Subject: Surgical navigation system on two carts

Hello,

We lease surgical navigation to hospitals and need 200 new systems a year. Each has a cart with a computer and two touch screens, and a cart with a tracking camera. The two dock and travel as one. They change theatres daily and hit many door frames, so our depots must be able to change worn parts with hand tools.

Each screen must reach 0.65 m from its cart's centre, move 350 mm up and down, and stay where a gloved hand leaves it. The camera's middle must go from 1.2 to 2.3 m above the floor, and at 2.3 m it must stand 0.8 m out from the centre of its stand. Nurses aim it by hand and our software aims it by motor: 90° to each side, 15° up and 60° down, at 15°/s or more.

On the floor the carts may be 1.0 m wide, with the castors turned any way. Travel height is 2.1 m at most, and mass 230 kg for both. One foot must undock them, yet they must stay coupled over door sills. Supply is 230 V, 800 W at most. IEC 60601-1 applies, including stability. Everything is wiped with disinfectant and splashed from above.

We supply the camera (613 x 86 x 86 mm, 1.9 kg, four M4 threads on a 36 mm square), the 26-inch display modules (582 x 372 mm) and the computer (164 x 260 x 320 mm, 450 W). Staff also plug in hospital video, a microscope, network and USB, load discs, and dock a music player.

Without the parts we supply, a system should cost us no more than €15,000, and all tooling together €60,000. Your builder is a contract maker of medical carts. His moulding press takes parts up to about 150 mm, and he can give each system two fitters.

Kind regards

---

## What hangs where

A screen with its housing, tilt head and knuckle puts about 12.7 kg on the end of its arm, roughly 0.9 m from the shoulder: 12.7 x 9.81 x 0.9 = 112 N m. Both arms may point the same way, which makes 224 N m. The boom's end carries about 8.5 kg, 0.76 m from the column. I also allow a 100 N shove on a screen, so a shoulder stop must take 90 N m.

## Main choices

| Choice | Alternative | Why it loses |
|---|---|---|
| Both screen arms stacked on one post, 64 mm apart | Two posts side by side | A wider body and a second column for the same loads |
| Gas spring in each lifting arm | Counterweight on a 100 mm tail | 12.7 x 310 / 100 = 39 kg per arm |
| Ball carriages in the camera column | Plastic guides at the same spacing | Their drag would equal the lifting force (below) |
| Motors through slip clutches | Rigid gears | The worm locks, so a hand would overload the gearbox |
| Formed and bent sheet covers | Moulded covers | A side panel is 560 x 1,080 mm; press and tooling budget both rule it out |

## Narrow enough for doors, heavy enough to stand

The main castors stand 636 mm apart. A brake pedal reaches 125 mm from its stem, so the width is 636 + 2 x 125 = 886 mm. A wider track would steady the carts but take more of the door. So far I have only put mass low, which doesn't withstand a push (see Check): the display cart's tub is cast iron, about 25 kg, where aluminium would give under 10. The camera cart's front legs are low, on 75 mm wheels, and pass under the display cart's rear legs.

The arms' post plugs into a 76.1 x 6 mm steel tube. Its section modulus is 21.5 cm³, so 224 N m gives 10 MPa. Even tripled at the 25 mm cable hole, that is far below 235 MPa. The post's own journal, 34.9 mm with a 20 mm bore, sees 60 MPa; at an 18 mm cable window about half its section modulus is left, so 120 MPa, and even tripled that stays under the alloy steel's 650 MPa yield.

## Screens that stay put

Each arm has a 360 mm inner link and a 310 mm lifting link that swings ±40°. Levelling links keep the screen upright. The gas spring gives 1,330 N in mid-stroke on a 29 mm lever: 38.6 N m, or 12.7 kg at 310 mm. A screw shifts the lever from 25 to 33 mm, which covers 11 to 14.4 kg. Disc springs press friction discs at both pivots for 3.2 N m each, about 20 N at the screen, so small balance errors don't move it.

## Raising the camera without sticking

The column's carriages are 118 mm apart. The boom's 8.5 x 9.81 x 0.76 = 63 N m, to which the camera's overhang adds, loads each with 540 N or more. Plastic guides with friction of 0.2 would drag with 2 x 540 x 0.2 = 216 N, as much as the 210 N gas spring lifts. Hence a size 15 rail, with 450 mm of stroke and a release button on the height handle.

The boom is 642 mm long. Its spring gives 1,340 N on a 40 mm lever, 53.6 N m, which balances 8.5 kg. Spring and levelling link lie on opposite sides of the beam and twist its bearings; I estimate up to 9 kN on each, still to be tested. That takes needle bearings with a 20 kN static rating on hardened axles.

## Aiming by motor and by hand

Tilt is worst at 20° up: 1.9 x 9.81 x 0.124 = 2.3 N m for the camera, plus a little for bracket and grip. Pan turns about a plumb axis and sees only friction and inertia.

| Axis | Rated need | Gearbox x 54/17 | Clutch |
|---|---|---|---|
| Pan | 3 N m | 1.8 → 5.7 N m | 5.7 N m |
| Tilt | 4 N m | 2.0 → 6.4 N m | 5.6 N m |

The tilt clutch slips at 1,360 N x 0.18 x (10.5 + 12.3 mm) = 5.6 N m. The pan's wider seat (11.1 mm for 10.5) makes it 5.7 N m, all that its gearbox can take, and the 0.18 is a guess. So each clutch nut must be set by measured torque, above the drives' peaks of 4.5 and 5 N m but below the gearboxes' limits. Sensors sit after the clutches, so hand aiming doesn't lose the angle. Each axis runs on two sealed 12 x 21 x 5 mm bearings and ends on hardened pins. 20°/s needs about 1,660 and 2,000 rpm at the motors.

## Docking by foot

A sprung hook drops through a plate under the display cart. The pedal turns it 8° and lifts its tip 28 mm, 12 mm clear of the plate. The plate's fork guides the carts in from 25 mm off centre, and two rubber buffers stop them.

## Pieces at 200 a year

| Pieces | Material | Process and what it asks |
|---|---|---|
| Tub, camera base | cast iron | Sand cast; 1.5° draft, 2 mm stock on machined seats |
| Legs | aluminium A356 | Sand cast; 7 mm walls, open underside |
| Deck and spine | mild steel S235 | Laser-cut plate and sawn tube, welded |
| Inner arms, knuckles, boom, head frame | aluminium 6061-T6 | Milled; inside corners with a cutter's radius |
| Column post and tube | aluminium 6061-T6 | Extruded; tube ends honed |
| Shoulder post, pivot pins, gears | alloy steel 42CrMo4 | Turned from quenched and tempered bar; gears hobbed |
| Side panels, hood, display backs | ABS | Vacuum formed, trimmed |
| Front panel, spine cover | ABS | Laser cut, bent hot |
| Knuckle caps, pivot caps, leg pods | ABS | Moulded; 14 a system, all under 150 mm |
| Ribs, cradle, head covers | ABS | Printed; no tool |

Acetal bumper discs turn freely over the castors. As the carts roll and the wheels trail, the discs stand out furthest and take the door frames.

## Leads

Each screen's 7 mm cable runs up the spine and through 20 mm bores in the pivots. The column's lead coils round the gas spring's rod and stretches with it. The head's lead crosses the pan joint on its axis, so panning doesn't pull it. An 8 m cable links the carts.

## Building and servicing

The fitters build front shell, arms, column and head on benches. On the display cart, tub, transformer and legs come first, then deck and spine, electrics, covers and arms. On the camera cart, base and legs are followed by column, boom and head. For service the rear plugs are pulled and the spine cover comes off, then three screws free the hood to the rear. Both ends of the column tube are screwed, so spring and cable can be changed.

## Check

| Target | Verdict |
|---|---|
| 200 a year | Not shown: that is about four systems a week, and the hours of milling, printing and fitting must first be counted |
| Screen reach 0.65 m | Met: 0.75 m at the ends of lift, 0.83 m level, to the swivel |
| Screen height 350 mm | Met: 398 mm |
| Screens stay put | To be tested |
| Camera 1.2 to 2.3 m | Met: 1.01 to 2.55 m, with the boom swung clear of the display cart |
| 0.8 m out at 2.3 m | Met: 0.94 m to the tilt axis |
| Aiming angles | Met: ±100°, 20° up, 70° down |
| 15°/s | To be tested; set for 20°/s |
| Width 1.0 m | Met: 0.89 m |
| Travel height 2.1 m | Met: 1.90 m, column down and boom level |
| 230 kg | Estimated at 200 kg; to be weighed |
| 230 V, 800 W | Not shown: 450 + 24 x 9.2 A = 671 W, which leaves 129 W for losses in transformer and power supplies; these must be measured at full load |
| Supplied parts, sockets, disc, player | Met as drawn: 585 x 375 mm openings for the displays, holes on a 36 mm square for the camera, room for the computer, all sockets and a disc drive. The dock takes 30-pin players up to 62 mm wide; the buyer must say whether theirs fits |
| One-foot undocking | Met: one pedal lifts the hook 12 mm clear |
| Door sills | To be tested; the hook reaches 16 mm below the plate's top, so a higher step between the carts could free it; if a sill does, hook and lift must grow |
| Stability, tilting | To be tested on 10° parked and 5° with arms out |
| Stability, pushing | Missed: with arms out and castors braked, about 80 N at 1.5 m tips either cart (estimate). Each carries the standard's sign against pushing; enough ballast to prevent that would break the mass limit. The stance must be widened within 1.0 m and also lengthened, as a push can come from front or rear too, and the arms must reach no further than asked, so that ballast within 230 kg is enough; whether it can be has still to be worked out |
| Rest of IEC 60601-1 | To be tested |
| Splashes and wiping | To be tested; the head covers stand 0.8 mm apart, which would let splashes in, so they squeeze a 1 mm EPDM strip between them. Where the head turns on the boom's end, a 1 mm gap has to stay open, and so has the tilt arm's slot, so the test must also show that water there does no harm |
| Depot repairs | Met for castors and bumpers (a 41 mm hexagon frees both), springs, cables and screens, and by exchange for pressed-in bushes and bearings, which need a press: I also supply arms, boom and head as units with these fitted, for hand tools to swap. That stock has still to be priced. Bonded covers are changed as units |
| €15,000 and €60,000 | Not costed; the milled arms are the main risk, and both sums need quotes before release |

The model that follows doesn't yet have the wider and longer stance, the shorter reach of the arms and the ballast against pushing, and mustn't be released without them.

design.py (build123d, millimetres) builds the pieces and their assembly, and ends with product, the parts list, where each made piece names the folder of its shop programs. Its other words: bodies: what moves as one, the first standing still; joins: how the copies of a body hold; joints: a tree, each at 0 in the pose drawn; stops: copies that meet at the end of a range; loops: pins that close a linkage; couples: gears, screws, belts and cables; springs: their two ends; cables: drawn only; order: each copy with the way it comes from, and how far; show: about six seconds of the product at work; yearly: how many are made in a year; spec: the ratings, loads, sizes and flows of such a product; drives: what moves each axis; tools: tool points with their payload. Part 1 of 6:

FILE: design.py
"""Surgical navigation system: a display cart with two jointed screens, and a docked camera cart."""
from contextlib import contextmanager
from functools import cache
from math import acos, asin, atan2, cos, degrees, hypot, pi, radians, sin, sqrt, tan

from build123d import *

# Arms, boom, head and displays each have x pointing outward and z up; the carts' pieces stand in the product's frame.

ARM_POSE = {"left": dict(shoulder=177, elbow=78, lift=0, swivel=12, tilt=2), "right": dict(shoulder=-29, elbow=-53, lift=20, swivel=-15, tilt=-2)}
BOOM_SWING, BOOM_LIFT, CAMERA_PAN = -118, 8.5, 21
CASTER_TURNS = (20, 0, -90, -15, 222, -50, 190, 100)

# Ranges
SHOULDER_RANGE, SHOULDER_BACK, ELBOW_RANGE, LIFT_RANGE, SWIVEL_RANGE, TILT_RANGE = 90, 25, 150, 40, 90, 20  # a shoulder's range is centred 25 degrees to the rear
SWING_RANGE, BOOM_RANGE, COLUMN_STROKE, PAN_RANGE, CAMERA_TILT_RANGE = 80, (-85, 45), 450, 100, (-70, 20)

# Fits
PRESS, TUBE_PLAY = 0.03, 0.06  # holes for m6 dowels are reamed under; plugs slide into the honed ends of the column's tube

# Legs and casters
TRACK, LEG_Z, LOW_TRACK, LOW_LEG_Z, LOW_LEG_Y, LOW_LEG_SPLAY = 318, 168, 195, 105, 136, 79
FRONT_LEG, REAR_LEG, CAMERA_LEG = (-292, 34), (358, -29), (703, -42)  # caster's y, splay
LEG = dict(length=340, width=76, tip=33, low=36, high=72, screws=(290, 325), stem=16)
LOW_LEG = dict(length=320, width=68, tip=28, low=30, high=58, screws=(265, 300), stem=12)
CASTER = dict(wheel=125, height=150, trail=36, tread=24, gap=34, stem=16, bumper=122, thick=18)
SMALL_CASTER = dict(wheel=75, height=90, trail=25, tread=18, gap=22, stem=12, bumper=100, thick=15)
LEG_WALL, LEG_RIB, CAST_STOCK, DRAFT, CASTER_SPACER = 7, 135, 2, 1.5, 36
POD_WINDOW = (146, 172)

# Display cart chassis
TUB_HALF, TUB_FRONT, TUB_REAR, TUB_Z, TUB_FLOOR = 92, -153, 245, 50, 66
TUB_DRAINS = [(x, y) for x in (-55, 55) for y in (-65, 156)]
TUB_EARTH, BOND_STUD = (0, -115), (-85, -50)
STRIKER_SCREWS, TRANSFORMER_Y, EARTH_STUD, PANEL_EARTH = [(-22, 215), (22, 215)], 46, (-85, -20), (78, 337)
TUB_POCKET, TRANSFORMER, FILTER_SCREWS, TUB_SCREWS = 86, (162, 76), [(-34, 156), (34, 156)], [(-8, 84), (8, 84)]
TRANSFORMER_TOP = TUB_FLOOR + TRANSFORMER[1]
DECK_Z, DECK_TOP, DECK_FRONT, DECK_REAR = LEG_Z + LEG["high"], LEG_Z + LEG["high"] + 10, -150, 356
SPINE_D, SPINE_WALL, SPINE_SEAT, SPINE_TOP, SHOULDER_Z = 76.1, 6, (65, 80), 1239, 1251
BULKHEAD_Y, BULKHEAD_SCREWS, POST_SCREWS, COVER_SCREWS = -SPINE_D / 2, (275, 530, 780), (1180, 1215), (760, 1080)
COMPUTER_Y, COMPUTER_SCREWS = -16, [(x, y) for x in (-90, 90) for y in (70, 150)]  # it stands 20 clear of the inlet's terminals
REAR_PANEL_Y, REAR_PANEL_SCREWS, FAN_Z, FAN_HOLES = 352, [(-50, 337), (50, 337)], (410, 505), 71.5
CABLE_HOLE, DECK_WAYS, BULKHEAD_WAYS, SPINE_WAY = 25, [(-72, 10), (72, 10)], [(x, z) for x in (-44, 44) for z in (278, 660)], (0, 620)
SUPPLY_SCREWS, AMPLIFIER_SCREWS, FUSE_SCREWS = [(0, 305), (0, 505)], [(-45, 600), (45, 600)], [(-45, 712), (45, 712)]

# Covers: (y, z, corner radius)
FRONT = [(-222, 176, 0), (-237, 552, 100), (-222, 660, 100), (-194, 772, 100), (-152, 885, 900), (-103, 990, 100), (-22, 1143, 0)]
BLADE_STATIONS = (-250, -150, -40, 120, 340)
BLADE_ROWS = [(160, 93, 110, 115, 117, 111), (340, 97, 111, 118, 121, 112), (520, 97, 111, 119, 121, 112), (700, 95, 110, 116, 116, 108),
              (890, 88, 97, 99, 95, 88), (1080, 72, 74, 73, 69, 62), (1270, 45, 45, 45, 43, 39)]  # z, half width inside at each station
BLADE = [(-225, 172), (-242, 330, 900), (-241, 545, 700), (-226, 661, 900), (-197, 774, 900), (-155, 887, 900), (-106, 992, 900), (-22, 1146, 400), (7, 1234, 45),
         (34, 1254, 16), (74, 1198, 50), (45, 1122, 300), (-12, 1032, 600), (-76, 925, 600), (-130, 810, 400), (-146, 690, 500), (-146, 478, 95), (100, 376, 2000),
         (277, 312, 60), (318, 243, 4), (198, 243, 7), (198, 172), (-104, 172), (-104, 243, 7), (-202, 243, 7), (-202, 172)]
SHELL = [(-200, 130, 40), (-200, 722, 40), (20, 695, 2000), (372, 650, 75), (403, 430, 900), (366, 130, 40)]
YELLOW = [(-170, 683), (99, 629, 1500), (338, 566, 55), (354, 400, 900), (346, 258, 7), (298, 258, 7), (262, 303, 30), (-170, 466)]
BLADE_WALL, COVER_WALL, SHELL_HALF, SHELL_FRONT, SHELL_BOTTOM = 4, 3, 108, -150, 175
HOOD_SCREWS, HOOD_SLIDE, HOOD_LIFT = [(-20, DECK_Z + 5), (20, DECK_Z + 5)], 20, 90
BLADE_SCREWS, BLADE_FOOT = [(-91, 225), (91, 225)], (40, 8, 60)  # the foot of a blade's tail: width, sole, height
STRAP_SCREW, STRAP_THICK, STRAP_TAB = (0, 712), 8, (SPINE_D / 2 + 0.3, SPINE_D / 2 + 10)
SPINE_HALF, SPINE_BACK, SPINE_FLARE, SPINE_COVER_TOP, SPEAKER_Z = 67, 66, 13.5, 1165, 900
LOWER_RIB_Z, UPPER_RIB_Z, TOP_RIB_Z, RIB_THICK, GLUE = 252, 800, 960, 12, 0.15
RIB_SCREWS, BOX_BACK, BOX_WALL, BOX_Z = [(-30, DECK_Z + 5), (20, DECK_Z + 5)], DECK_FRONT - 8, 2.5, (185, 483)
DISC_SLOT, EJECT, DRIVE, DRIVE_SCREWS = (0, 31), (10, 22), (128, 18, 34, 130), [(24, -30), (24, -85)]  # the drive: width, underside, top, depth
DOCK_SOCKETS, PLAYER_PLUG = [("Audio socket", 45, 20), *(("Dock key", u, 19) for u in (-24, 0, 24))], ("Player plug", 0, 5.3)  # the plug stands so high over the ramp
DOCK_LEDGE, DOCK_LEAN, DOCK_BED, PLAYER_HALF = (36, -12.7), 12, 1.5, 31.5  # the player stands on the ledge and leans on the cradle; its top runs out over the rim
DOCK_BOARD_Z, DOCK_BOARD_SCREWS = -24, [(-27, 40), (27, 40)]
DOOR, DOOR_AXIS, GRILLE_HOLE = (-90, 52, 14.5, 303), (17.5, -1.5), 3
PANEL_HALF, PANEL_DEPTH, PANEL_SCREWS = 88, 14, [(u, v) for u in (-80, 80) for v in (21, 89)]
# Socket: mouth width and height (none if round), depth behind the panel
SOCKETS = {"USB socket": (15, 8, 22), "Network socket": (16, 14, 24), "Video socket": (17, 6, 20), "BNC socket": (9.5, None, 16), "Audio socket": (7, None, 16),
           "S-video socket": (12, None, 18), "VGA socket": (17, 8.5, 14), "Microscope socket": (39, 8.5, 14), "Power button": (16, None, 22), "Status lamp": (5, None, 10),
           "Volume control": (10, None, 14), "Mains inlet": (48, 28, 30), "Camera socket": (20, None, 24), "Earth pin": (8, None, 12), "Motor switch": (19, 13, 16),
           "Dock key": (7, None, 10), "Player plug": (22, 4, 8), "Display socket": (20, None, 14)}
# A nut holds these, and in the carts' panels a flat on their thread keeps them from turning in a D-hole: the nut's name, pitch, flats and thickness. The BNC's thread is 3/8-32 UNEF
NUTTED = {"BNC socket": ("BNC nut", 0.79, 12.7, 2.4), "Volume control": ("Volume nut", 0.75, 14, 1.8), "Earth pin": ("Earth pin nut", 1, 13, 4),
          "Camera socket": ("Socket nut", 1, 25, 3), "Display socket": ("Socket nut", 1, 25, 3)}
FORMED_OVER = 0.05  # the crown of a formed cover stays so much thicker than its wall
D_SUBS, JACK_SCREW, SOCKET_FLAT = {"VGA socket": 25, "Microscope socket": 47}, 4, 0.7  # D-sub DE-15 and DB-25 to IEC 60807-3: how far apart their jack screws are
CONNECTORS = [("USB socket", -29, 80), ("Audio socket", -4, 81), ("USB socket", 29, 80), ("Network socket", -60, 57), ("Network socket", -29, 57), ("Video socket", 0, 56),
              ("BNC socket", 23, 57), ("BNC socket", 42, 57), ("BNC socket", 61, 57), ("VGA socket", -53, 30), ("S-video socket", -20, 31), ("Microscope socket", 35, 29)]
CONTROLS = [("Power button", -41, 82), *(("Status lamp", u, 82) for u in (-22, -10, 2, 14)), ("Volume control", 39, 82)]
USB_STRIP, USB_V = (106, 20), 51
USB_SOCKETS = [("USB socket", u, USB_V) for u in (-36, 0, 36)]
REAR_SOCKETS = [("Camera socket", 30, 318), ("Earth pin", 58, 318)]
INLET_AT, INLET_PINS, LEAD_PLUGS, COVER_GAP = (-30, 318), -13, [(62, -248, 226), (78, -252, 238), (94, -248, 232)], SPINE_BACK - COVER_WALL - SPINE_D / 2
SPARE_PLUGS = [(160, -25, 800), (165, -165, 780)]

# Handles
HANDLE_Y, HANDLE_Z, HANDLE_HALF, HANDLE_SWEEP, HANDLE_D = -112, 915, 84, 14, 28
HANDLE_REACH, HANDLE_RISE, HANDLE_THICK, HANDLE_PIN, STUB, LONG_STUB, HOOK = 205, 34, 12, 9.5, 24, 47, 46
HANDLE_ROOT = HANDLE_HALF + STUB * cos(radians(HANDLE_SWEEP))
SEAT_HALF = HANDLE_ROOT - LONG_STUB * cos(radians(HANDLE_SWEEP))
BAR_RADIUS = HANDLE_ROOT / sin(radians(HANDLE_SWEEP)) + HANDLE_REACH
HEIGHT_BAR, HEIGHT_ROOT, HEIGHT_HALF, HEIGHT_LEAN, BAR_SCREW_PITCH = (-112, -203), (-52, 102), 46, 63, 14

# Upright pivots of arms and boom
PIVOT_D, PIVOT_PLAY, PIVOT_BORE, PIVOT_THREAD, BUSH_D, BUSH_FLANGE, BUSH_SPAN = 35, 0.06, 20, 30, 39, 47, 48
FLANGE_D, FLANGE_THICK, STOP_RADIUS, STOP_PIN, SHOULDER_PIN, HUB_D = 68, 10, 29, 6, 8, 78
RISER_RELIEF = 0.3  # the riser seats on its spigot's end, and its shoulder stays so far off the arm
FLANGE_SCREWS = [(26 * cos(radians(a)), 26 * sin(radians(a))) for a in (45, 135, 225, 315)]
BRAKE_Z, BRAKE_BORE, BRAKE_SHOE, BRAKE_SPRING, BRAKE_SCREW = 25, 8.5, 8, 5, 8  # lengths of shoe, fitted spring pack and M10 screw

# Display arms
INNER_ARM, ARM_HEIGHT, ARM_WIDTH, ARM_PITCH, RING_THICK, KEYWAY = 360, 62, 50, 64, 6, (8, 14)
ARM_COVER_SCREWS, ARM_CLIPS, ARM_ROOF = [(x, y) for x in (80, 280) for y in (-21, 21)], (160, 240), ARM_HEIGHT - FLANGE_THICK - 8
ARM_PLUGS, SHOULDER_MIDDLES = [(3, 52), (6, 275)], (180 - SHOULDER_BACK, SHOULDER_BACK)  # thread and x of the screws in an arm's top
WINDOW_D, WINDOW_Z, CHAMBER, CHAMBER_REACH = 18, 25.5, (62, 36, 17, 32), 70  # the cable's way out of the shoulder; the chamber: outside, cutter, floor, roof
ARM_MOUTH, ARM_CHANNEL = (22, 27, 13), (46, 17)  # from chamber to channel: where its flares and its middle start, a flare's width; the channel's start and half width
KNUCKLE_HEIGHT, LIFT_X, LIFT_Z, TONGUE, TONGUE_R, LINK_OFFSET = 85, 78, 45, 40, 40, 29
LIFT_ARM, LIFT_SECTION, LIFT_PIN, LINK_PIN, COLLAR = 310, (60, 90, 4), 12, 8, (18, 22)
LIFT_SLOT, LIFT_EAR, EAR_FILLET, LIFT_STOP, LIFT_STROKE = 11, (20, 22), 10.5, 8, 50  # the slot is too narrow for a finger
CAP_SCREWS, NOSE_SCREWS = [(0, -33), (0, 33)], [(LIFT_X - 10, y) for y in (-13, 13)]
SLOT_BACK, LIFT_LEVER, LIFT_TRIM, ANCHOR_EYE, SPRING_PIN = 44, (3.5, 29), 4, 5, 3.5  # the gas spring's pin stands so far ahead of and below the lift pivot, and is trimmed up or down
LIFT_ANCHOR, BALANCE_SCREW, BALANCE_NECK = (LIFT_X + LIFT_LEVER[0], LIFT_Z - LIFT_LEVER[1]), (59, LIFT_Z - TONGUE_R), (5, 5, 8.6)  # the neck: diameter, from, to
BALANCE_PINS = [(BALANCE_SCREW[0] + side * (BALANCE_NECK[0] + SPRING_PIN + 0.1) / 2, BALANCE_SCREW[1] + sum(BALANCE_NECK[1:]) / 2) for side in (-1, 1)]
COLLAR_FLOOR, FRICTION_SPRING = 2.5, 1.7  # the pair of disc springs under each friction screw is 2.5 high when free
FORK_PLAY = 0.3  # the friction discs slide into the lifting arm's fork, and 100 N of the friction springs' force draw it shut
SLEEVES = {"Lift bush": (LIFT_PIN, 12), "Link bush": (LINK_PIN, 5), "Plain bush": (10, 6)}  # bore, length
TILT_X, TILT_Z, TILT_NOSE, TILT_HALF, TILT_EAR = 50, -25, 33, 30, 22

# Displays
DISPLAY, PICTURE, PANEL, RIM, RIM_DEPTH, DISPLAY_DEPTH = (610, 398), (550, 342), (582, 372), 5, 22, 62
GASKET, BACK_SEAM, BACK_INSET, BEZEL, PANEL_GAP = 1.5, 0.8, 1, 2.5, 1.5
RIM_SCREWS = [(s * (DISPLAY[0] / 2 - 8), z) for s in (-1, 1) for z in (-100, 100)] + [(y, s * (DISPLAY[1] / 2 - 8)) for s in (-1, 1) for y in (-150, 150)]
PLATE_X, VESA, VESA_Z, BRACKET_X = -29, 100, -45, -64  # VESA MIS-D 100
VESA_HOLES = [(y, VESA_Z + z) for y in (-VESA / 2, VESA / 2) for z in (-VESA / 2, VESA / 2)]
PANEL_HOLES, BACK_HOLES = ([(sy * y, sz * z) for sy in (-1, 1) for sz in (-1, 1)] for y, z in ((250, 140), (195, 100)))
DISPLAY_BOARDS = {"Video board": (120, 15, 96, 120), "Backlight driver": (-130, 0, 60, 180), "Touch controller": (0, 75, 70, 44)}  # y, z, width, height
SHIELD_SCREWS, DISPLAY_CABLE = [(120, -68), (120, 98)], (0, -118)
KEYS = [("Power key", 0, -183, 0), ("Rocker key", 246, -183, 0), ("Rocker key", 288, -146, 90)]

# Camera cart
COLUMN_Y, BASE_Z, BASE_HALF, BASE_FRONT, BASE_REAR, STEP_HALF, STEP_FRONT = 497, 55, 118, 470, 655, 176, 365
BASE_DRAINS, LID_SCREWS = [(x, y) for x in (-70, 70) for y in (560, 612)], [(-108, 625), (108, 625)]
BOARD, BOARD_Y, BOARD_HOLES, LID_WAY = (90, 64), 604, [(x, y) for x in (-40, 40) for y in (-27, 27)], (72, 600)
BOARD_PLUGS = {"supply": (-31, 25), "motors": (36, 2), "encoders": (12, -25), "link": (-26, -26)}
POST, POST_TOP, PORTS = (100, 124, 32), 1333, [(x, y) for x in (-32, 32) for y in (-48, 48)]  # an extrusion, so without taper
TUBE_D, TUBE_WALL, TUBE_BOTTOM, TUBE_TOP, BOOM_FOOT, GUIDE_PLAY = 85, 4, 760, 1640, 1665, 0.6
TUBE_SEAT = (77.5, 44)  # diameter and depth, at each end
GUIDE = [(44, -22), (44, 22), (14, 58), (-14, 58), (-44, 22), (-44, -22), (-14, -58), (14, -58)]
SLIDER_D, SLIDER_BOTTOM, SLIDER_WEB, SPRING_SEAT, COIL_R = 80, 560, 11, 590, 27
RAIL, RAIL_Y, RAIL_Z, RAIL_PITCH = (15, 12.5, 640), POST[1] / 2 - 4, 575, 60  # size 15 profile rail, tapped from below
CARRIAGE, CARRIAGE_Z, CARRIAGE_HOLES = (34, 24, 57), (612, 730), [(x, z) for x in (-13, 13) for z in (-13, 13)]  # width, height over the rail's foot, length
PEDAL_AXIS, PEDAL_TRAVEL, PEDAL_SPRING_Y, PEDAL_THICK, STRIKER_Y = (500, 36), 8, 420, 10, 285
PEDAL_SEAT, PEDAL_SPRING, HOOK_DEPTH = 42, 35, 16  # the hook reaches so far below the striker's top, and the pedal lifts it 12 above, for ramps and sills
PEDAL_HOLE = (600, 39)  # the lever is screwed down through this hole and its pivot, and hangs from it in the plating bath
DOCK_BUFFERS, DOCK_BUFFER_D, FOOT_WAY = [(-45, 381), (45, 381)], 30, (0, COLUMN_Y + 30)

# Boom
BOOM_X, BOOM_Z, BOOM, DRUM_R, DRUM, BARREL_R, BARREL_HEIGHT = 120, 150, 642, 50, (-48, 4), 48, 118
BEAM, BEAM_HALF, BEAM_LIP, BOOM_COVER, BOOM_BEVEL = (6, 38), 48, 46, 61, 7
CRANK, CRANK_ANGLE, CRANK_STUD, AXLE_SQUARE, ANCHOR, SPRING_REACH, SPRING_Y, BOOM_STROKE = 32, 70, 10, 28.2, (-3, 40), 330, -33, 80
AXLE_D, AXLE_JOURNAL, NEEDLE_BEARING = PIVOT_D - 0.03, BEAM[1] + 2.2 - DRUM[1], (42, 12)  # HK 3512, whose needles run on the hardened axle: outside, width
BOOM_STOP_RADIUS, BOOM_STOP_ANGLE, BOOM_CLIPS, RELEASE_WAY = 41, 180 + sum(BOOM_RANGE) / 2, [(150, -20), (470, -20)], (0, 78)
SPRING_COVER_SCREWS, BOOM_COVER_SCREWS = [(BOOM - 290, -28), (BOOM - 90, -28)], (40, BOOM - 40)

# Head and camera
PAN_X, PAN_Y, HEAD_R, HEAD_HALF, HEAD_FRONT, HEAD_TOP, HEAD_BOTTOM = 103, -9, 39, 28.5, 135, 89, -84
NOD_X, NOD_Z, NOD_Y, NOD_HALF = 105, -83, -7, 7
BEARING_SEAT, RING_SEAT, PAN_CLUTCH, BRIDGE_Z, HEAD_LEAD = 20.98, 12.008, 56, 72, (112, 51)
MODULE, PINION_TEETH, GEAR_TEETH, GEAR_WIDTH, BACKLASH = 0.7, 17, 54, 6, 0.06
GEAR_CENTRES = MODULE * (PINION_TEETH + GEAR_TEETH) / 2
MOTOR_SHAFT, PINION_HUB, PINION_LEGS = 6, (10, 8), [(0, -15), (0, 15)]
CLUTCH_D, LINING, GEAR_WEB, CLUTCH_PLATE, CLUTCH_FLATS, CLUTCH_SPRING = 32, 0.5, 3, 2, 12.4, 2.1  # the clutch's two nested disc springs are 2.6 high when free
PLATE_SEAT = GEAR_WEB + 2 * LINING
FLATS_START, SPRING_LAND, CLUTCH_THREAD = PLATE_SEAT - 0.4, PLATE_SEAT + CLUTCH_PLATE - 0.3, (PLATE_SEAT + CLUTCH_PLATE + 1.3, 16)
SENSOR_SCREWS, ENCODER_SCREWS, LEAD_GROOVE = [(-15, 0), (15, 0)], [(27, -4.5), (27, 4.5)], 5.5
PAN_STOP_RADIUS, NOD_STOP_RADIUS, NOD_STOP_ANGLES, CHEEK_NOSE = 30, 22.8, (13.4, -132), 27
FRAME_HALF, CHEEK, HEAD_SEAM, CHEEK_SCREWS, HEAD_COVER_SCREWS = 17, 7, 0.8, [(50, -10), (50, -50)], [(50, 40), (50, -30), (87, -56)]
CAMERA, CAMERA_BACK, CAMERA_Z, LENS_Y = (613, 86, 86), 58, -84, 250
CAMERA_SCREWS = [(y, CAMERA_Z + z) for y in (-18, 18) for z in (-18, 18)]
ADAPTER_X, ADAPTER_SCREWS, BRACKET_SCREWS, CLAMP_AT, GRIP_X = CAMERA_BACK - 12, [(NOD_Y, -30), (NOD_Y, -48)], [(14, -31), (14, -50)], (-38, -34), 80
LASER_LEAD, LASER_BUTTON_Z = 12, -56

CUT, KEEP = Mode.SUBTRACT, Mode.INTERSECT
X, Y, Z = Vector(1, 0, 0), Vector(0, 1, 0), Vector(0, 0, 1)


# Sketches and features. A sketch across "x" has (y, z) as its coordinates, one across "y" has (x, z).

def corner_edges(corners, closed=True):
    """Lines through corners (u, v) or (u, v, radius), with those corners rounded."""
    points, runs = [Vector(*c[:2]) for c in corners], []
    for k, (corner, p) in enumerate(zip(corners, points)):
        radius = corner[2] if len(corner) > 2 else 0
        if radius:
            a, b = (points[k - 1] - p).normalized(), (points[(k + 1) % len(points)] - p).normalized()
            half = acos(a.dot(b)) / 2
            runs.append((p + a * (radius / tan(half)), p + (a + b).normalized() * (radius / sin(half) - radius), p + b * (radius / tan(half))))
        else:
            runs.append((p,))
    edges = []
    for k, run in enumerate(runs):
        edges += [Edge.make_three_point_arc(*run)] if len(run) > 1 else []
        ahead = runs[(k + 1) % len(runs)][0]
        if (closed or k + 1 < len(runs)) and (ahead - run[-1]).length > 1e-5:
            edges.append(Edge.make_line(run[-1], ahead))
    return edges


def outline(*corners):
    turn = sum(a[0] * b[1] - b[0] * a[1] for a, b in zip(corners, corners[1:] + corners[:1]))
    return Face(Wire(corner_edges(corners if turn > 0 else corners[::-1])))


def rounded(u0, u1, v0, v1, radius=0):
    return outline((u0, v0, radius), (u1, v0, radius), (u1, v1, radius), (u0, v1, radius))


def centred(width, height, radius=0, u=0, v=0):
    return rounded(u - width / 2, u + width / 2, v - height / 2, v + height / 2, radius)


def circle(d, u=0, v=0):
    return Face(Wire(Edge.make_circle(d / 2, Plane((u, v, 0)))))


def polar(radius, angle):
    return radius * cos(radians(angle)), radius * sin(radians(angle))


def blended(radius, *faces):
    """The faces as one, with its inside corners rounded."""
    face = faces[0].fuse(*faces[1:]).clean().faces()[0]
    hollow = [v for v in face.vertices() if sum(face.is_inside(Vector(v) + Vector(*polar(0.2, a + 5))) for a in range(0, 360, 15)) > 13]
    return face.fillet_2d(radius, hollow) if hollow and radius else face


def band(start, middle, end, width):
    """A curved strip with round ends."""
    return Face(Wire(Edge.make_three_point_arc(start, middle, end)).offset_2d(width / 2))


def strip(corners, thickness):
    """The section of a bent sheet: the corners and radii are those of its outer face, and it is thick to the right of them."""
    points, inner = [Vector(*c[:2]) for c in corners], []
    ways = [(b - a).normalized() for a, b in zip(points, points[1:])]
    for corner, p, a, b in zip(corners, points, ways[:1] + ways, ways + ways[-1:]):
        q = p + (a + b).cross(Z) * (thickness / (1 + a.dot(b)))
        radius = corner[2] if len(corner) > 2 else 0
        inner.append((q.X, q.Y, radius and radius + thickness * (1 if a.cross(b).Z > 0 else -1)))
    return outline(*corners, *inner[::-1])


def pierced(face, *openings):
    return Face(face.outer_wire(), [o.outer_wire() for o in openings])


def across(axis, at):
    return {"x": Plane.YZ.offset(at), "y": Plane.XZ.offset(-at), "z": Plane.XY.offset(at)}[axis]


def pad(sketch, axis, start, end, mode=Mode.ADD, taper=0):
    way = {"x": X, "y": Y, "z": Z}[axis] * (1 if end > start else -1)
    face = across(axis, start) * sketch
    extrude(face if face.normal_at().dot(way) > 0 else -face, amount=abs(end - start), dir=way, taper=taper, mode=mode)


def block(x0, x1, y0, y1, z0, z1, mode=Mode.ADD):
    pad(rounded(x0, x1, y0, y1), "z", z0, z1, mode)


def rods(d, axis, start, end, *places, mode=Mode.ADD):
    way = {"x": X, "y": Y, "z": Z}[axis] * (1 if end > start else -1)
    add([Solid.make_cylinder(d / 2, abs(end - start), Plane(across(axis, start).from_local_coords(p), z_dir=way)) for p in places or [(0, 0)]], mode=mode)


def holes(d, axis, start, end, *places):
    rods(d, axis, start, end, *places, mode=CUT)


def sinks(d, mouth, axis, start, end, *places):
    """Holes with a 90 degree countersink or lead-in at their start."""
    way = {"x": X, "y": Y, "z": Z}[axis] * (1 if end > start else -1)
    holes(d, axis, start, end, *places)
    add([Solid.make_cone(mouth / 2, d / 2, (mouth - d) / 2, Plane(across(axis, start).from_local_coords(p), z_dir=way)) for p in places or [(0, 0)]], mode=CUT)


def flush_holes(size, axis, start, end, *places):
    """For countersunk screws to ISO 10642."""
    sinks({3: 3.4, 4: 4.5, 5: 5.5, 6: 6.6, 10: 11}[size], 2.24 * size, axis, start, end, *places)


def tight(d):
    """The hole that grips a dowel."""
    return round(d - PRESS, 2)


def hexagon(flats):
    return outline(*[polar(flats / sqrt(3), a) for a in range(0, 360, 60)])


def turned(*profile, mode=Mode.ADD):
    """Revolves (diameter, z) or (diameter, z, corner radius) about Z."""
    revolve(Plane.XZ * outline(*[(d / 2, *rest) for d, *rest in profile]), Axis.Z, mode=mode)


def rim_of(builder, axis, last=True):
    """The outer edges of the piece's last or first face along an axis."""
    return builder.faces().filter_by(GeomType.PLANE).sort_by(axis)[-1 if last else 0].outer_wire().edges()


def plate(sketch, thickness):
    with BuildPart() as sheet:
        pad(sketch, "z", 0, thickness)
    return sheet.part


def ring(outside, inside, height, edge=0):
    with BuildPart() as part:
        rods(outside, "z", 0, height)
        if edge:
            chamfer(part.edges().filter_by(GeomType.CIRCLE), edge)
        holes(inside, "z", 0, height)
    return part.part


# Standard parts

SCREW_NAMES = {"ISO4762": "Cap screw", "ISO7380": "Button screw", "ISO10642": "Flush screw", "ISO4026": "Set screw", "TAPPING": "Tapping screw"}


@cache
def make_screw(standard, d, length):
    with BuildPart() as screw:
        tip, top = [(0, -length), (0.8 * d, -length), (d, 0.1 * d - length)], 0
        if standard == "ISO4762":
            head, top = {3: 5.5, 4: 7, 5: 8.5, 6: 10, 8: 13, 10: 16}[d], d
            turned(*tip, (d, 0), (head, 0), (head, top, 0.1 * d), (0, top))
        elif standard == "ISO10642":
            turned(*tip, (d, -0.62 * d), (2.24 * d, 0), (0, 0))
        elif standard == "ISO4026":
            turned(*tip, (d, 0), (0, 0))
        else:
            head, top = 1.9 * d if d < 6 else 1.75 * d, d * (0.83 if standard == "TAPPING" else 0.55)
            turned(*tip, (d, 0), (head, 0), (head, 0.3 * top), (0.6 * head, top), (0, top))
        pad(outline(*[polar(0.3 * d, a) for a in range(0, 360, 60)]), "z", top, top - 0.4 * d, CUT)
    return screw.part


@cache
def make_brake_spring():
    """Four nests of disc springs, face to face."""
    nest = BRAKE_SPRING / 4
    with BuildPart() as pack:
        turned((4.2, 0), (8, 0), (8, nest - 0.1), (6, nest), (8, nest + 0.1), (8, 3 * nest - 0.1), (6, 3 * nest), (8, 3 * nest + 0.1), (8, 4 * nest), (4.2, 4 * nest))
    return pack.part


@cache
def make_sleeve(bore, length):
    """A wrapped, PTFE-lined bush with a wall of 1."""
    return ring(bore + 2.04, bore + 0.02, length, 0.3)


@cache
def make_dowel(d, length):
    with BuildPart() as dowel:
        turned((0, 0), (d - 1, 0), (d, 0.5), (d, length - 0.5), (d - 1, length), (0, length))
    return dowel.part


@cache
def make_pull_dowel():
    """Its outer end is tapped for a puller."""
    with BuildPart() as dowel:
        add(make_dowel(LINK_PIN, 35))
        holes(5, "z", 35, 23)
    return dowel.part


@cache
def make_washer(outside, inside, thickness):
    return ring(outside, inside, thickness)


@cache
def make_spring_pin():
    return ring(SPRING_PIN + 0.05, 2.1, TONGUE, 0.3)


@cache
def make_clip(outside, groove, thickness):
    with BuildPart() as clip:
        pad(pierced(circle(outside), circle(groove)), "z", 0, thickness)
        pad(outline((0, 0), (outside, 0.7 * outside), (outside, -0.7 * outside)), "z", 0, thickness, CUT)
    return clip.part


@cache
def make_circlip():
    with BuildPart() as clip:
        pad(pierced(circle(33), circle(26.6)), "z", 0, 1.5)
        block(-1.5, 1.5, 10, 20, 0, 1.5, CUT)
    return clip.part


@cache
def make_nut(d, flats, height):
    return plate(pierced(hexagon(flats), circle(d)), height)


@cache
def make_nylon_nut(d, flats, body, height):
    with BuildPart() as nut:
        add(make_nut(d, flats, body))
        turned((d, body), (flats - 0.8, body), (d + 2.4, height), (d, height))
    return nut.part


@cache
def make_clinch_nut():
    with BuildPart() as nut:
        turned((4, -0.9), (5.4, -0.9), (5.4, 0), (7.9, 0), (7.9, 2), (4, 2))
    return nut.part


@cache
def make_spacer(length):
    with BuildPart() as spacer:
        pad(outline(*[polar(4, a) for a in range(0, 360, 60)]), "z", 0, length)
        rods(4, "z", -7, 0)
        holes(4, "z", length, length - 10)
    return spacer.part


@cache
def make_locknut(d, outside, height):
    with BuildPart() as nut:
        turned((d, 0), (outside, 0), (outside, height - 2), (outside - 7, height), (d, height))
        with PolarLocations(outside / 2, 4):
            Box(4, 4, 3 * height, mode=CUT)
    return nut.part


@cache
def make_bush():
    """The flange lies on z = 0 to 2, the sleeve below it."""
    with BuildPart() as bush:
        turned((PIVOT_D, -14), (BUSH_D - 1, -14), (BUSH_D + 0.06, -13.5), (BUSH_D + 0.06, 0), (BUSH_FLANGE, 0), (BUSH_FLANGE, 2), (PIVOT_D + 1, 2), (PIVOT_D, 1.5))
    return bush.part


@cache
def make_needle_bearing():
    """A drawn cup with its needles, as one ring."""
    return ring(NEEDLE_BEARING[0] + 0.06, PIVOT_D, NEEDLE_BEARING[1], 0.6)


@cache
def make_cable_bush(hole, bore, panel):
    """A snap bush; its flange lies on z = 0, and its barb catches behind the panel."""
    barb, tip = -panel - 0.1, -panel - 4
    with BuildPart() as bush:
        turned((bore, tip), (hole - 1, tip), (hole + 1.2, barb), (hole - 0.3, barb), (hole - 0.3, 0), (hole + 4, 0), (hole + 4, 1.5, 0.5), (bore, 1.5, 1))
    return bush.part


@cache
def make_cable_clamp():
    """Its foot is on z = 0, and the cable runs along X."""
    with BuildPart() as clamp:
        block(-10, 10, -9, 9, 0, 1.5)
        pad(pierced(outline((-5, 1), (5, 1), (5, 11, 4), (-5, 11, 4)), circle(7, 0, 6)), "x", -5, 5)
    return clamp.part


@cache
def make_dock_buffer():
    with BuildPart() as buffer:
        turned((0, -20), (DOCK_BUFFER_D, -20, 2), (DOCK_BUFFER_D, 0), (8, 0), (8, 10), (0, 10))
    return buffer.part


@cache
def make_earth_lug():
    with BuildPart() as lug:
        pad(pierced(blended(0, circle(10), rounded(-2.5, 2.5, 0, 16)), circle(5.3)), "z", 0, 0.8)
        rods(5, "y", 8, 16, (0, 2.5))
    return lug.part


@cache
def make_terminal_block():
    with BuildPart() as terminal:
        block(-16, 16, -8, 8, 0, 12)
        holes(2.5, "z", 9, 12, *[(x, y) for x in range(-14, 15, 4) for y in (-4, 4)])
    return terminal.part


@cache
def make_outer_ring():
    with BuildPart() as race:
        turned((16.6, -4), (21, -4), (21, 0), (23, 0), (23, 1), (16.6, 1))
    return race.part


@cache
def make_inner_ring():
    with BuildPart() as race:
        turned((12, -4), (16.5, -4), (16.5, 1), (12, 1))
    return race.part


@cache
def make_knob(d, height, thread, stud):
    """A fluted knob on z = 0, with a stud below it."""
    with BuildPart() as knob:
        turned((0, 0), (0.55 * d, 0), (0.55 * d, 0.3 * height), (d, 0.4 * height), (d, height, 3), (0, height))
        holes(0.2 * d, "z", 0, height, *[polar(0.56 * d, a) for a in range(0, 360, 45)])
        rods(thread, "z", -stud, 0)
    return knob.part


# Legs and casters

def leg_body(length, width, tip, low, high, **_):
    """As cast: x runs from the caster to the root, the underside is open."""
    shoulder = length - 72
    with BuildPart() as leg:
        flank = [(-tip, tip - 1, tip - 1), (LEG_RIB, width / 2, 900), (shoulder, width / 2, 12), (shoulder + 20, 24, 12), (length, 24, 8)]  # parallel from the rib on, for the vise
        pad(outline(*flank, *[(x, -y, r) for x, y, r in flank[::-1]]), "z", -CAST_STOCK, high + 10, taper=DRAFT)
        pad(outline((-50, -10), (-50, low - 3), (shoulder - 10, high + CAST_STOCK, 150), (length + 10, high + CAST_STOCK), (length + 10, -10)), "y", -60, 60, KEEP)
        fillet([e for e in leg.edges() if e.bounding_box().min.Z > low - 6 and (e.center().Y ** 2 > 100 or not -tip + 9 < e.center().X < length - 9)], 4)
        for start, end in ((tip - 8, LEG_RIB - 8), (LEG_RIB + 8, shoulder - 6)):
            side = [tip - 1 + (width / 2 - tip + 1) * min(1, (x + tip) / (LEG_RIB + tip)) - LEG_WALL for x in (start, end)]
            roof = [low - 3 + (high - low + 5) * (x + 50) / (shoulder + 40) - LEG_WALL for x in (start, end)]
            with BuildPart(mode=CUT) as pocket:
                pad(outline((start, -side[0], 9), (end, -side[1], 9), (end, side[1], 9), (start, side[0], 9)), "z", -CAST_STOCK, high, taper=DRAFT)
                pad(outline((start, -10), (start, roof[0]), (end, roof[1]), (end, -10)), "y", -60, 60, KEEP)
                fillet(pocket.faces().sort_by(Axis.Z)[-1].edges(), 4)
    return leg.part


@cache
def make_leg():
    with BuildPart() as leg:
        add(leg_body(**LEG))
        block(-50, 400, -50, 50, 0, LEG["high"], KEEP)
        holes(LEG["stem"], "z", 0, 28)
        holes(5, "z", 0, 16, (LEG_RIB, 0))
        holes(11, "z", 0, LEG["high"], *[(x, 0) for x in LEG["screws"]])
    return leg.part


@cache
def make_low_leg():
    with BuildPart() as leg:
        add(leg_body(**LOW_LEG))
        block(-50, 400, -50, 50, 0, 80, KEEP)
        holes(LOW_LEG["stem"], "z", 0, 22)
        holes(10, "z", 0, 30, *[(x, 0) for x in LOW_LEG["screws"]])
    return leg.part


def pod_walls():
    with BuildPart() as walls:
        for wall, mode in ((0, Mode.ADD), (2.5, CUT)):
            with BuildPart(mode=mode) as body:
                pad(rounded(74 + wall, 202 - wall, wall - 29, 29 - wall, 12 - wall), "z", 0, wall - 32, taper=6)
                fillet(rim_of(body, Axis.Z, False), 6 - wall)
    return walls.part


@cache
def make_leg_pod():
    with BuildPart() as pod:
        add(pod_walls())
        with Locations((LEG_RIB, 0)):
            add(Solid.make_cone(7.6, 8.2, 30, Plane((0, 0, 0), z_dir=-Z)))
            add(Solid.make_cone(5.1, 5.7, 29, Plane((0, 0, -3), z_dir=-Z)), mode=CUT)
        holes(5.5, "z", -3, 0, (LEG_RIB, 0))
        pad(outline((POD_WINDOW[0], 0), (POD_WINDOW[0] + 1, -20), (POD_WINDOW[1] - 1, -20), (POD_WINDOW[1], 0)), "y", -30, 30, CUT)  # open toward the leg, for the mould
    return pod.part


def bumper(bumper, thick, **_):
    """It turns freely on a steel spacer, through which the caster's stem is tightened."""
    bore, top = CASTER_SPACER + 0.4, thick - 0.4
    with BuildPart() as disc:
        turned((bore, 0), (bumper, 0, 5), (bumper, thick - 4, 5), (0.6 * bumper, top), (bore, top))
    return disc.part


@cache
def make_bumper():
    return bumper(**CASTER)


@cache
def make_small_bumper():
    return bumper(**SMALL_CASTER)


@cache
def make_caster_spacer():
    return ring(CASTER_SPACER, CASTER["stem"] + 0.5, CASTER["thick"], 0.5)


@cache
def make_small_caster_spacer():
    return ring(CASTER_SPACER, SMALL_CASTER["stem"] + 0.5, SMALL_CASTER["thick"], 0.5)


@cache
def make_caster_stem(small=False):
    c = SMALL_CASTER if small else CASTER
    top, tip = c["height"], c["height"] + c["thick"] + c["stem"] + 3
    with BuildPart() as stem:
        turned((0, top - 35), (14, top - 35), (14, top), (c["stem"], top), (c["stem"], tip), (0, tip))
        pad(hexagon(41), "z", top - 5, top)
    return stem.part


@cache
def make_caster_body(small=False):
    c = SMALL_CASTER if small else CASTER
    r, top, trail, half = c["wheel"] / 2, c["height"] - 5, c["trail"], c["gap"] / 2 - 1
    with BuildPart() as body:
        pad(blended(0, circle(1.86 * r, trail, r), outline((-0.45 * r, 0.6 * r, 8), (-0.45 * r, top), (0.5 * r, top), (trail + 0.6 * r, 1.6 * r), (trail, 0.5 * r))), "y", -half, half)
        rods(0.9 * r, "z", 2 * r + 1, top)
        for root, way in ((trail + 0.8 * r, 1), (-0.4 * r, -1)):
            tip = trail + way * (r + 0.42 * r)
            pad(outline((root, 1.1 * r), (root, 1.45 * r), (tip - way * 5, 1.45 * r), (tip - way * 5, 1.33 * r)), "y", -half / 2, half / 2)
            pad(rounded(*sorted((trail + way * (r - 1), tip)), -0.38 * r, 0.38 * r, 0.18 * r), "z", 1.42 * r, 1.5 * r)
        holes(14.1, "z", top - 31, top)
        holes(12.1, "y", -half, half, (trail, r))
    return body.part


@cache
def make_caster_wheels(small=False):
    """Both wheels on their axle, along Z."""
    c = SMALL_CASTER if small else CASTER
    d, inner = c["wheel"], c["gap"] / 2
    outer = inner + c["tread"]
    cap = outer + (1 if small else 11)
    half = [(12, inner - 0.8), (24, inner - 0.8), (24, inner), (d, inner, 5), (d, outer, 7), (d - 20, outer), (d - 22, outer - 1.5), (d - 28, outer), (0.34 * d, outer), (0.31 * d, cap), (0, cap)]
    with BuildPart() as wheels:
        turned(*[(p[0], -p[1], *p[2:]) for p in half[::-1]], *half)
        for side in () if small else (-1, 1):
            holes(0.2 * d, "z", side * cap, side * outer, *[polar(0.23 * d, a) for a in range(0, 360, 60)])
            holes(0.14 * d, "z", side * cap, side * (cap - 1))
    return wheels.part


def leg_frames(y, splay, track=TRACK, z=LEG_Z):
    return [Pos(-track, y, z) * Rot(Z=splay), Pos(track, y, z) * Rot(Z=180 - splay)]


def leg_screws(frames, sizes=LEG):
    return [tuple((frame * Pos(x, 0)).position)[:2] for frame in frames for x in sizes["screws"]]


DISPLAY_LEGS, CAMERA_LEGS = leg_frames(*FRONT_LEG) + leg_frames(*REAR_LEG), leg_frames(*CAMERA_LEG)
LOW_LEGS = leg_frames(LOW_LEG_Y, LOW_LEG_SPLAY, LOW_TRACK, LOW_LEG_Z)


# Display cart chassis

def tub_body():
    with BuildPart() as tub:
        pad(rounded(-TUB_HALF, TUB_HALF, TUB_FRONT, TUB_REAR, 24), "z", LEG_Z + CAST_STOCK, TUB_Z, taper=DRAFT)
        fillet(rim_of(tub, Axis.Z, False), 14)
        pad(rounded(-TUB_POCKET, TUB_POCKET, -95, 187, 18), "z", LEG_Z + CAST_STOCK, TUB_FLOOR, CUT, taper=DRAFT)
        fillet([e for e in tub.edges() if abs(e.center().Z - TUB_FLOOR) < 0.01], 6)
        seam = Pos(0, TUB_FRONT, LEG_Z + CAST_STOCK) * Rot(X=DRAFT) * Pos(Z=5) * outline((-2.5, -0.5), (0, 2), (2.5, -0.5))
        extrude(seam, amount=-130, mode=CUT)
    return tub.part


@cache
def make_base_tub():
    with BuildPart() as tub:
        add(tub_body())
        block(-200, 200, -200, 300, LEG_Z, LEG_Z + 10, CUT)
        holes(10, "z", LEG_Z, LEG_Z - 28, *leg_screws(DISPLAY_LEGS))
        holes(5, "z", LEG_Z, LEG_Z - 14, TUB_EARTH)
        holes(6.6, "z", TUB_Z, TUB_FLOOR, *TUB_DRAINS)
        holes(8, "z", TUB_Z, TUB_FLOOR, (0, TRANSFORMER_Y))
        holes(6, "z", TUB_Z, TUB_Z + 18, *STRIKER_SCREWS)
        holes(4, "z", TUB_Z, TUB_FLOOR, *FILTER_SCREWS)
        holes(4, "y", TUB_FRONT, TUB_FRONT + 16, *TUB_SCREWS)
    return tub.part


@cache
def make_deck():
    edge = SHELL_HALF - COVER_WALL - 0.5
    side = [(90, DECK_FRONT, 8), (edge, DECK_FRONT + 20, 8), (edge, 280, 8), (90, 300, 8), (90, DECK_REAR, 8)]
    with BuildPart() as deck:
        pad(outline(*side, *[(-x, y, r) for x, y, r in side[::-1]]), "z", DECK_Z, DECK_TOP)
        holes(SPINE_D + 0.4, "z", DECK_Z, DECK_TOP)
        holes(CABLE_HOLE, "z", DECK_Z, DECK_TOP, *DECK_WAYS)
        flush_holes(10, "z", DECK_TOP, DECK_Z, *leg_screws(DISPLAY_LEGS))
        holes(5, "z", DECK_Z, DECK_TOP, *[(x, COMPUTER_Y + y) for x, y in COMPUTER_SCREWS], *REAR_PANEL_SCREWS, EARTH_STUD, BOND_STUD, PANEL_EARTH)
        holes(4, "z", DECK_Z, DECK_TOP, *BLADE_SCREWS)
        holes(4, "y", DECK_REAR, DECK_REAR - 15, *HOOD_SCREWS)
        holes(4, "y", DECK_FRONT, DECK_FRONT + 14, *RIB_SCREWS)
    return deck.part


@cache
def make_spine():
    with BuildPart() as spine:
        pad(pierced(circle(SPINE_D), circle(SPINE_D - 2 * SPINE_WALL)), "z", DECK_Z, SPINE_TOP)
        holes(SPINE_SEAT[0], "z", SPINE_TOP - SPINE_SEAT[1], SPINE_TOP)
        holes(6, "y", -40, -25, *[(0, z) for z in (*BULKHEAD_SCREWS, HANDLE_Z - 22, HANDLE_Z + 22)])
        holes(4, "y", 25, 40, STRAP_SCREW, *[(0, z) for z in COVER_SCREWS])
        holes(6.6, "y", 25, 40, *[(0, z) for z in POST_SCREWS])
        holes(CABLE_HOLE, "y", 25, 40, SPINE_WAY)
    return spine.part


@cache
def make_bulkhead():
    front, back = BULKHEAD_Y - 2, BULKHEAD_Y + 18
    with BuildPart() as bulkhead:
        pad(strip([(66, back), (66, front, 4), (-66, front, 4), (-66, back)], 2), "z", DECK_TOP + 8, 860)
        holes(6.6, "y", front, BULKHEAD_Y, *[(0, z) for z in BULKHEAD_SCREWS])
        holes(4.5, "y", front, BULKHEAD_Y, (-48, UPPER_RIB_Z + 6), (48, UPPER_RIB_Z + 6))
        holes(5.4, "y", front, BULKHEAD_Y, *[(x, z) for _, z in SUPPLY_SCREWS for x in (-36, 36)], *AMPLIFIER_SCREWS, *FUSE_SCREWS)
        holes(CABLE_HOLE, "y", front, BULKHEAD_Y, *BULKHEAD_WAYS)
    return bulkhead.part


def socket_shape(name, more=0):
    """The section of a socket where it passes its panel."""
    width, height, _ = SOCKETS[name]
    if name in D_SUBS:
        half, high = (width + more) / 2, (height + more) / 2
        lean = high * tan(radians(10))
        return outline((lean - half, -high, 2), (half - lean, -high, 2), (half + lean, high, 2), (-half - lean, high, 2))
    if name in NUTTED:
        return (circle(width + more) & rounded(-width, (width + more) / 2 - SOCKET_FLAT, -width, width)).faces()[0]
    return centred(width + more, height + more) if height else circle(width + more)


def socket_mouth(name, u, v):
    return Pos(u, v) * socket_shape(name, 0.2)


def jack_screws(name, u=0, v=0):
    return [(u + side * D_SUBS[name] / 2, v) for side in (-1, 1) if name in D_SUBS]


def fan_screws():
    return [(x * FAN_HOLES / 2, z + s * FAN_HOLES / 2) for z in FAN_Z for x, s in ((-1, -1), (1, 1))]


@cache
def make_rear_panel():
    with BuildPart() as panel:
        pad(strip([(REAR_PANEL_Y + 2, 575), (REAR_PANEL_Y + 2, DECK_TOP, 4), (REAR_PANEL_Y - 24, DECK_TOP)], 2), "x", -86, 86)
        holes(5.5, "z", DECK_TOP, DECK_TOP + 2, *REAR_PANEL_SCREWS, PANEL_EARTH)
        for z in FAN_Z:
            for row in range(-4, 5):
                pad(centred(2 * sqrt(37 ** 2 - (8 * row) ** 2), 4, 2, 0, z + 8 * row), "y", REAR_PANEL_Y, REAR_PANEL_Y + 2, CUT)
        holes(4.5, "y", REAR_PANEL_Y, REAR_PANEL_Y + 2, *fan_screws())
        for socket in (*REAR_SOCKETS, ("Mains inlet", *INLET_AT)):
            pad(socket_mouth(*socket), "y", REAR_PANEL_Y, REAR_PANEL_Y + 2, CUT)
    return panel.part


@cache
def make_striker():
    """Its fork centres the pedal lever, its tips meet the buffers, and the hook drops into its window."""
    tip, slot = DOCK_BUFFERS[0][1] - DOCK_BUFFER_D / 2, PEDAL_THICK / 2 + 0.6
    side = [(36, 200, 5), (36, 260, 20), (58, 330, 20), (58, tip, 4), (30, tip, 3), (slot, tip - 24, 6), (slot, STRIKER_Y + 33, 2)]
    with BuildPart() as striker:
        pad(outline(*side, *[(-x, y, r) for x, y, r in side[::-1]]), "z", TUB_Z - 6, TUB_Z)
        pad(rounded(-PEDAL_THICK / 2 - 3, PEDAL_THICK / 2 + 3, STRIKER_Y - 23, STRIKER_Y + 12, 1), "z", TUB_Z - 6, TUB_Z, CUT)
        holes(6.6, "z", TUB_Z - 6, TUB_Z, *STRIKER_SCREWS)
    return striker.part


# Bought units of the display cart

@cache
def make_transformer():
    with BuildPart() as toroid:
        turned((8.5, 0), (TRANSFORMER[0], 0, 14), (*TRANSFORMER, 14), (8.5, TRANSFORMER[1]))
    return toroid.part


@cache
def make_computer_case():
    with BuildPart() as case:
        block(-82, 82, 60, 320, 0, 320)
        block(-81, 81, 61, 319, 1, 319, CUT)
        block(-97, 97, 62, 160, 0, 1)
        holes(5.5, "z", 0, 1, *COMPUTER_SCREWS)
        for z in range(130, 300, 14):
            block(-45, 45, 59, 321, z, z + 6, CUT)
    return case.part


@cache
def make_mainboard():
    with BuildPart() as board:
        block(-75, -73.4, 68, 312, 70, 314)
        rods(6, "x", -81, -75, *[(y, z) for y in (76, 304) for z in (78, 306)])
        block(-73.4, -10, 170, 260, 210, 300)
        for y in (120, 130, 140, 150):
            block(-73.4, -42, y, y + 4, 175, 308)
    return board.part


@cache
def make_card(length, height):
    with BuildPart() as card:
        block(-73.4, 38, 312 - length, 312, 0, 1.6)
        block(-55, 30, 322 - length, 290, 1.6, height)
    return card.part

@cache
def make_computer_supply():
    with BuildPart() as supply:
        block(-75, 75, 175, 315, 1, 66)
    return supply.part


@cache
def make_hard_disk():
    with BuildPart() as disk:
        block(-73, 73, 66, 168, 1, 27)
    return disk.part


@cache
def make_module(width, height, depth, ears):
    """A cased unit that stands out along Z from a mounting plate with holes at ears."""
    with BuildPart() as unit:
        pad(centred(width, height, 3), "z", 0, depth)
        pad(centred(max(width, 2 * ears[0][0] + 12), max(height, 2 * ears[0][1] + 12), 3), "z", 0, 2)
        holes(4.5, "z", 0, 2, *ears)
    return unit.part


@cache
def make_disc_drive():
    """In the user panel's frame, with its mouth just behind the slot."""
    width, low, high, depth = DRIVE
    face = -COVER_WALL - 2.5
    with BuildPart() as drive:
        block(-width / 2, width / 2, low, high, face - depth, face)
        pad(centred(124, 2, 0, *DISC_SLOT), "z", face, face - 122, CUT)
        rods(3.2, "z", face, 0.8 - COVER_WALL, EJECT)
        for side in (-1, 1):
            holes(3, "x", side * width / 2, side * (width / 2 - 5), *DRIVE_SCREWS)
    return drive.part


@cache
def make_fan():
    with BuildPart() as fan:
        pad(pierced(centred(80, 80, 4), circle(76)), "z", 0, 25)
        rods(32, "z", 0, 22)
        block(-39, 39, -2, 2, 0, 3)
        with PolarLocations(25, 7):
            Box(22, 1.5, 16, rotation=(35, 0, 0), align=(Align.CENTER, Align.CENTER, Align.MIN))
        block(-50, 50, -50, 50, 0, 25, KEEP)
        holes(4, "z", 0, 25, *[(x * FAN_HOLES / 2, y * FAN_HOLES / 2) for x in (-1, 1) for y in (-1, 1)])
    return fan.part


@cache
def make_loudspeaker():
    with BuildPart() as speaker:
        turned((0, 4), (14, 5), (42, 0), (50, 0), (50, 3), (26, 10), (26, 18), (0, 18))
    return speaker.part


@cache
def make_socket(name, panel=2):
    """A socket, lamp or switch for a panel whose face is z = 0: it goes in from the front, and has barbs unless a nut holds it."""
    width, height, depth = SOCKETS[name]
    shape = lambda more: centred(width + more, height + more) if height else circle(width + more)
    proud = {"BNC socket": 14, "Power button": 4, "Earth pin": 14, "Motor switch": 4, "Dock key": 1.5, "Player plug": 7}.get(name, 0)
    with BuildPart() as socket:
        pad(socket_shape(name), "z", -depth, 0)
        pad(shape(4 if name in NUTTED else 2), "z", 0, 0.8)
        for side in () if name in NUTTED else (-1, 1):
            pad(outline((side * (width / 2 - 1), -panel), (side * (width / 2 + 0.6), -panel), (side * (width / 2 - 1), max(-depth, -panel - 7))), "y", -1, 1)
        if proud:
            pad({"Earth pin": circle(6), "BNC socket": shape(0)}.get(name, shape(-1)), "z", 0, proud)
        if "socket" in name:
            pad(shape(-3), "z", proud + 1, proud - 7, CUT)
        if name == "Mains inlet":  # IEC 60320 C14, beside its fuse drawer and switch
            pad(centred(16.3, 24.3, 2, INLET_PINS), "z", 1, -17, CUT)
            pad(centred(8, 22, 1, 2), "z", 0, 1.6)
            pad(centred(13, 19, 1, 15), "z", 0, 4)
    return socket.part


@cache
def make_d_sub(name, panel=2):
    """Its flange lies behind the panel, with a tapped insert for each jack screw."""
    width, _, depth = SOCKETS[name]
    with BuildPart() as socket:
        pad(centred(D_SUBS[name] + 6, 12.5, 1), "z", -panel - 1, -panel)
        pad(centred(width, 10, 2), "z", -depth, -panel)
        pad(socket_shape(name), "z", -panel, JACK_SCREW)
        pad(socket_shape(name, -3), "z", JACK_SCREW, -panel - 1, CUT)
        rods(5.5, "z", -panel - 5, -panel, *jack_screws(name))
        holes(3, "z", -panel - 5, -panel, *jack_screws(name))
    return socket.part


@cache
def make_jack_screw():
    with BuildPart() as screw:
        pad(hexagon(5), "z", 0, JACK_SCREW)
        rods(3, "z", -6, 0)
        holes(3, "z", JACK_SCREW, 0.7)
    return screw.part


@cache
def make_volume_control(panel=2):
    """Its body lies behind the panel, and its nut under the knob."""
    with BuildPart() as control:
        rods(17, "z", -SOCKETS["Volume control"][2], -panel)
        pad(socket_shape("Volume control"), "z", -panel, NUTTED["Volume control"][3])
        rods(6, "z", 0, 12)
    return control.part


def make_socket_nut(name):
    return make_nut(SOCKETS[name][0], *NUTTED[name][2:])


@cache
def make_volume_knob():
    with BuildPart() as knob:
        turned((5.97, 2), (30, 2), (30, 6), (27, 7), (26, 17, 2), (0, 17), (0, 12), (5.97, 12))
    return knob.part


@cache
def make_video_plug():
    """Its thumb screws go into the socket's jack screws."""
    face, screws = JACK_SCREW, jack_screws("Microscope socket")
    with BuildPart() as plug:
        pad(outline((-28, face), (28, face), (28, face + 9), (14, 52, 4), (-14, 52, 4), (-28, face + 9)), "y", -9, 9)
        pad(socket_shape("Microscope socket", -3.1), "z", -2, face)
        rods(7, "z", face + 7, 36, *screws)
        rods(3, "z", face - 2.7, face, *screws)
    return plug.part


@cache
def make_mains_plug():
    with BuildPart() as plug:
        pad(centred(16.36, 24.36, 2), "z", -16, 0.8)
        pad(centred(20, 29, 3), "z", 0.8, 24, taper=4)
        turned((0, 24), (14, 24), (11, 36), (0, 36))
    return plug.part


@cache
def make_camera_plug():
    with BuildPart() as plug:
        turned((0, -6), (17.06, -6), (17.06, 0.8), (19, 0.8), (16, 24), (14, 24), (11, 36), (0, 36))
    return plug.part


@cache
def make_lead_plug():
    with BuildPart() as plug:
        turned((0, 0), (7, 0), (9, -14), (13, -15), (13, -30), (15, -31), (15, -44), (9, -44), (9, -36), (0, -36))
    return plug.part


# Covers of the display cart

@cache
def blade_face():
    """The inside of the right blade."""
    face = Face.make_surface_from_array_of_points([[(x, y, z) for x, y in zip(widths, BLADE_STATIONS)] for z, *widths in BLADE_ROWS])
    return face if face.normal_at().X > 0 else -face


@cache
def between_blades(gap):
    right = Solid.extrude(Pos(-gap, 0, 0) * blade_face(), X * -300)
    return right & right.mirror(Plane.YZ)


def flat(k):
    """The frame of the front panel's k-th flat: x across, y upward along it, z outward from its outer face."""
    (y0, z0, _), (y1, z1, _) = FRONT[k:k + 2]
    return Plane((0, y0, z0), x_dir=X, z_dir=Vector(0, z0 - z1, y1 - y0)).location


@cache
def make_right_blade():
    skin = Solid.thicken(blade_face(), BLADE_WALL)
    with BuildPart() as blade:
        pad(outline(*BLADE), "x", 0, 140)
        add(skin, mode=KEEP)
        holes(HANDLE_D + 4, "x", 0, 140, (HANDLE_Y + 3, HANDLE_Z))
    return blade.part


@cache
def make_left_blade():
    with BuildPart() as blade:
        add(make_right_blade())
        mirror(about=Plane.YZ, mode=Mode.REPLACE)
    return blade.part


@cache
def make_right_blade_foot():
    """Bonded to the inside of the blade's tail; its sole passes under the hood and is screwed to the deck."""
    room, (x, y), (width, sole, height) = between_blades(GLUE), BLADE_SCREWS[1], BLADE_FOOT
    with BuildPart() as foot:
        pad(outline((x - 7, DECK_TOP), (130, DECK_TOP), (130, DECK_TOP + height), (SHELL_HALF + 1, DECK_TOP + height), (SHELL_HALF + 1, DECK_TOP + sole, 2), (x - 7, DECK_TOP + sole)),
            "y", y - width / 2, y + width / 2)
        add(room, mode=KEEP)
        holes(4.5, "z", DECK_TOP, DECK_TOP + sole, (x, y))
    return foot.part


@cache
def make_left_blade_foot():
    with BuildPart() as foot:
        add(make_right_blade_foot())
        mirror(about=Plane.YZ, mode=Mode.REPLACE)
    return foot.part


def shell_body(inset, start):
    """The right half of the computer's housing, less a wall, from x = start."""
    with BuildPart() as body:
        pad(outline(*SHELL), "x", start, SHELL_HALF, taper=3)
        fillet(rim_of(body, Axis.X), 20)
        if inset:
            offset(amount=-inset)
    return body.part


@cache
def make_right_shell():
    outer, inner = shell_body(0, -20), shell_body(COVER_WALL, -20)
    with BuildPart() as shell:
        add(outer)
        add(inner, mode=CUT)
        block(GLUE, 200, SHELL_FRONT, 500, SHELL_BOTTOM, 800, KEEP)
        pad(outline(*YELLOW), "x", 90, 120, CUT)
        pad(rounded(-170, -98, 150, DECK_Z + 1, 7), "x", 90, 120, CUT)
        pad(rounded(194 - HOOD_SLIDE, 290, 150, DECK_Z + 1, 7), "x", 90, 120, CUT)
        pad(rounded(194 - HOOD_SLIDE, BLADE_SCREWS[1][1] + BLADE_FOOT[0] / 2 + 6, 150, DECK_TOP + BLADE_FOOT[1] + 4, 7), "x", 90, 120, CUT)  # behind the blade, for its foot
        block(0, 71, -200, -18, 660, 800, CUT)
        block(0, 50, -200, 52, 660, 800, CUT)
        block(0, 72, 360, 420, 290, 556, CUT)
        holes(9, "y", DECK_REAR, 400, HOOD_SCREWS[1])
    return shell.part


@cache
def make_left_shell():
    with BuildPart() as shell:
        add(make_right_shell())
        mirror(about=Plane.YZ, mode=Mode.REPLACE)
    return shell.part


@cache
def make_shell_strap():
    """Bonded under the seam, it seals the two shells into one hood; its tab is screwed to the spine."""
    outer, inner = shell_body(COVER_WALL + GLUE, -20), shell_body(COVER_WALL + STRAP_THICK, -20)
    with BuildPart() as strap:
        add(outer)
        add(inner, mode=CUT)
        block(0, 14, SPINE_D / 2 + 2, 500, 558, 800, KEEP)
        block(0, 14, *STRAP_TAB, 682, STRAP_SCREW[1] + 10)
        mirror(about=Plane.YZ)
        holes(4.5, "y", 30, 50, STRAP_SCREW)
    return strap.part
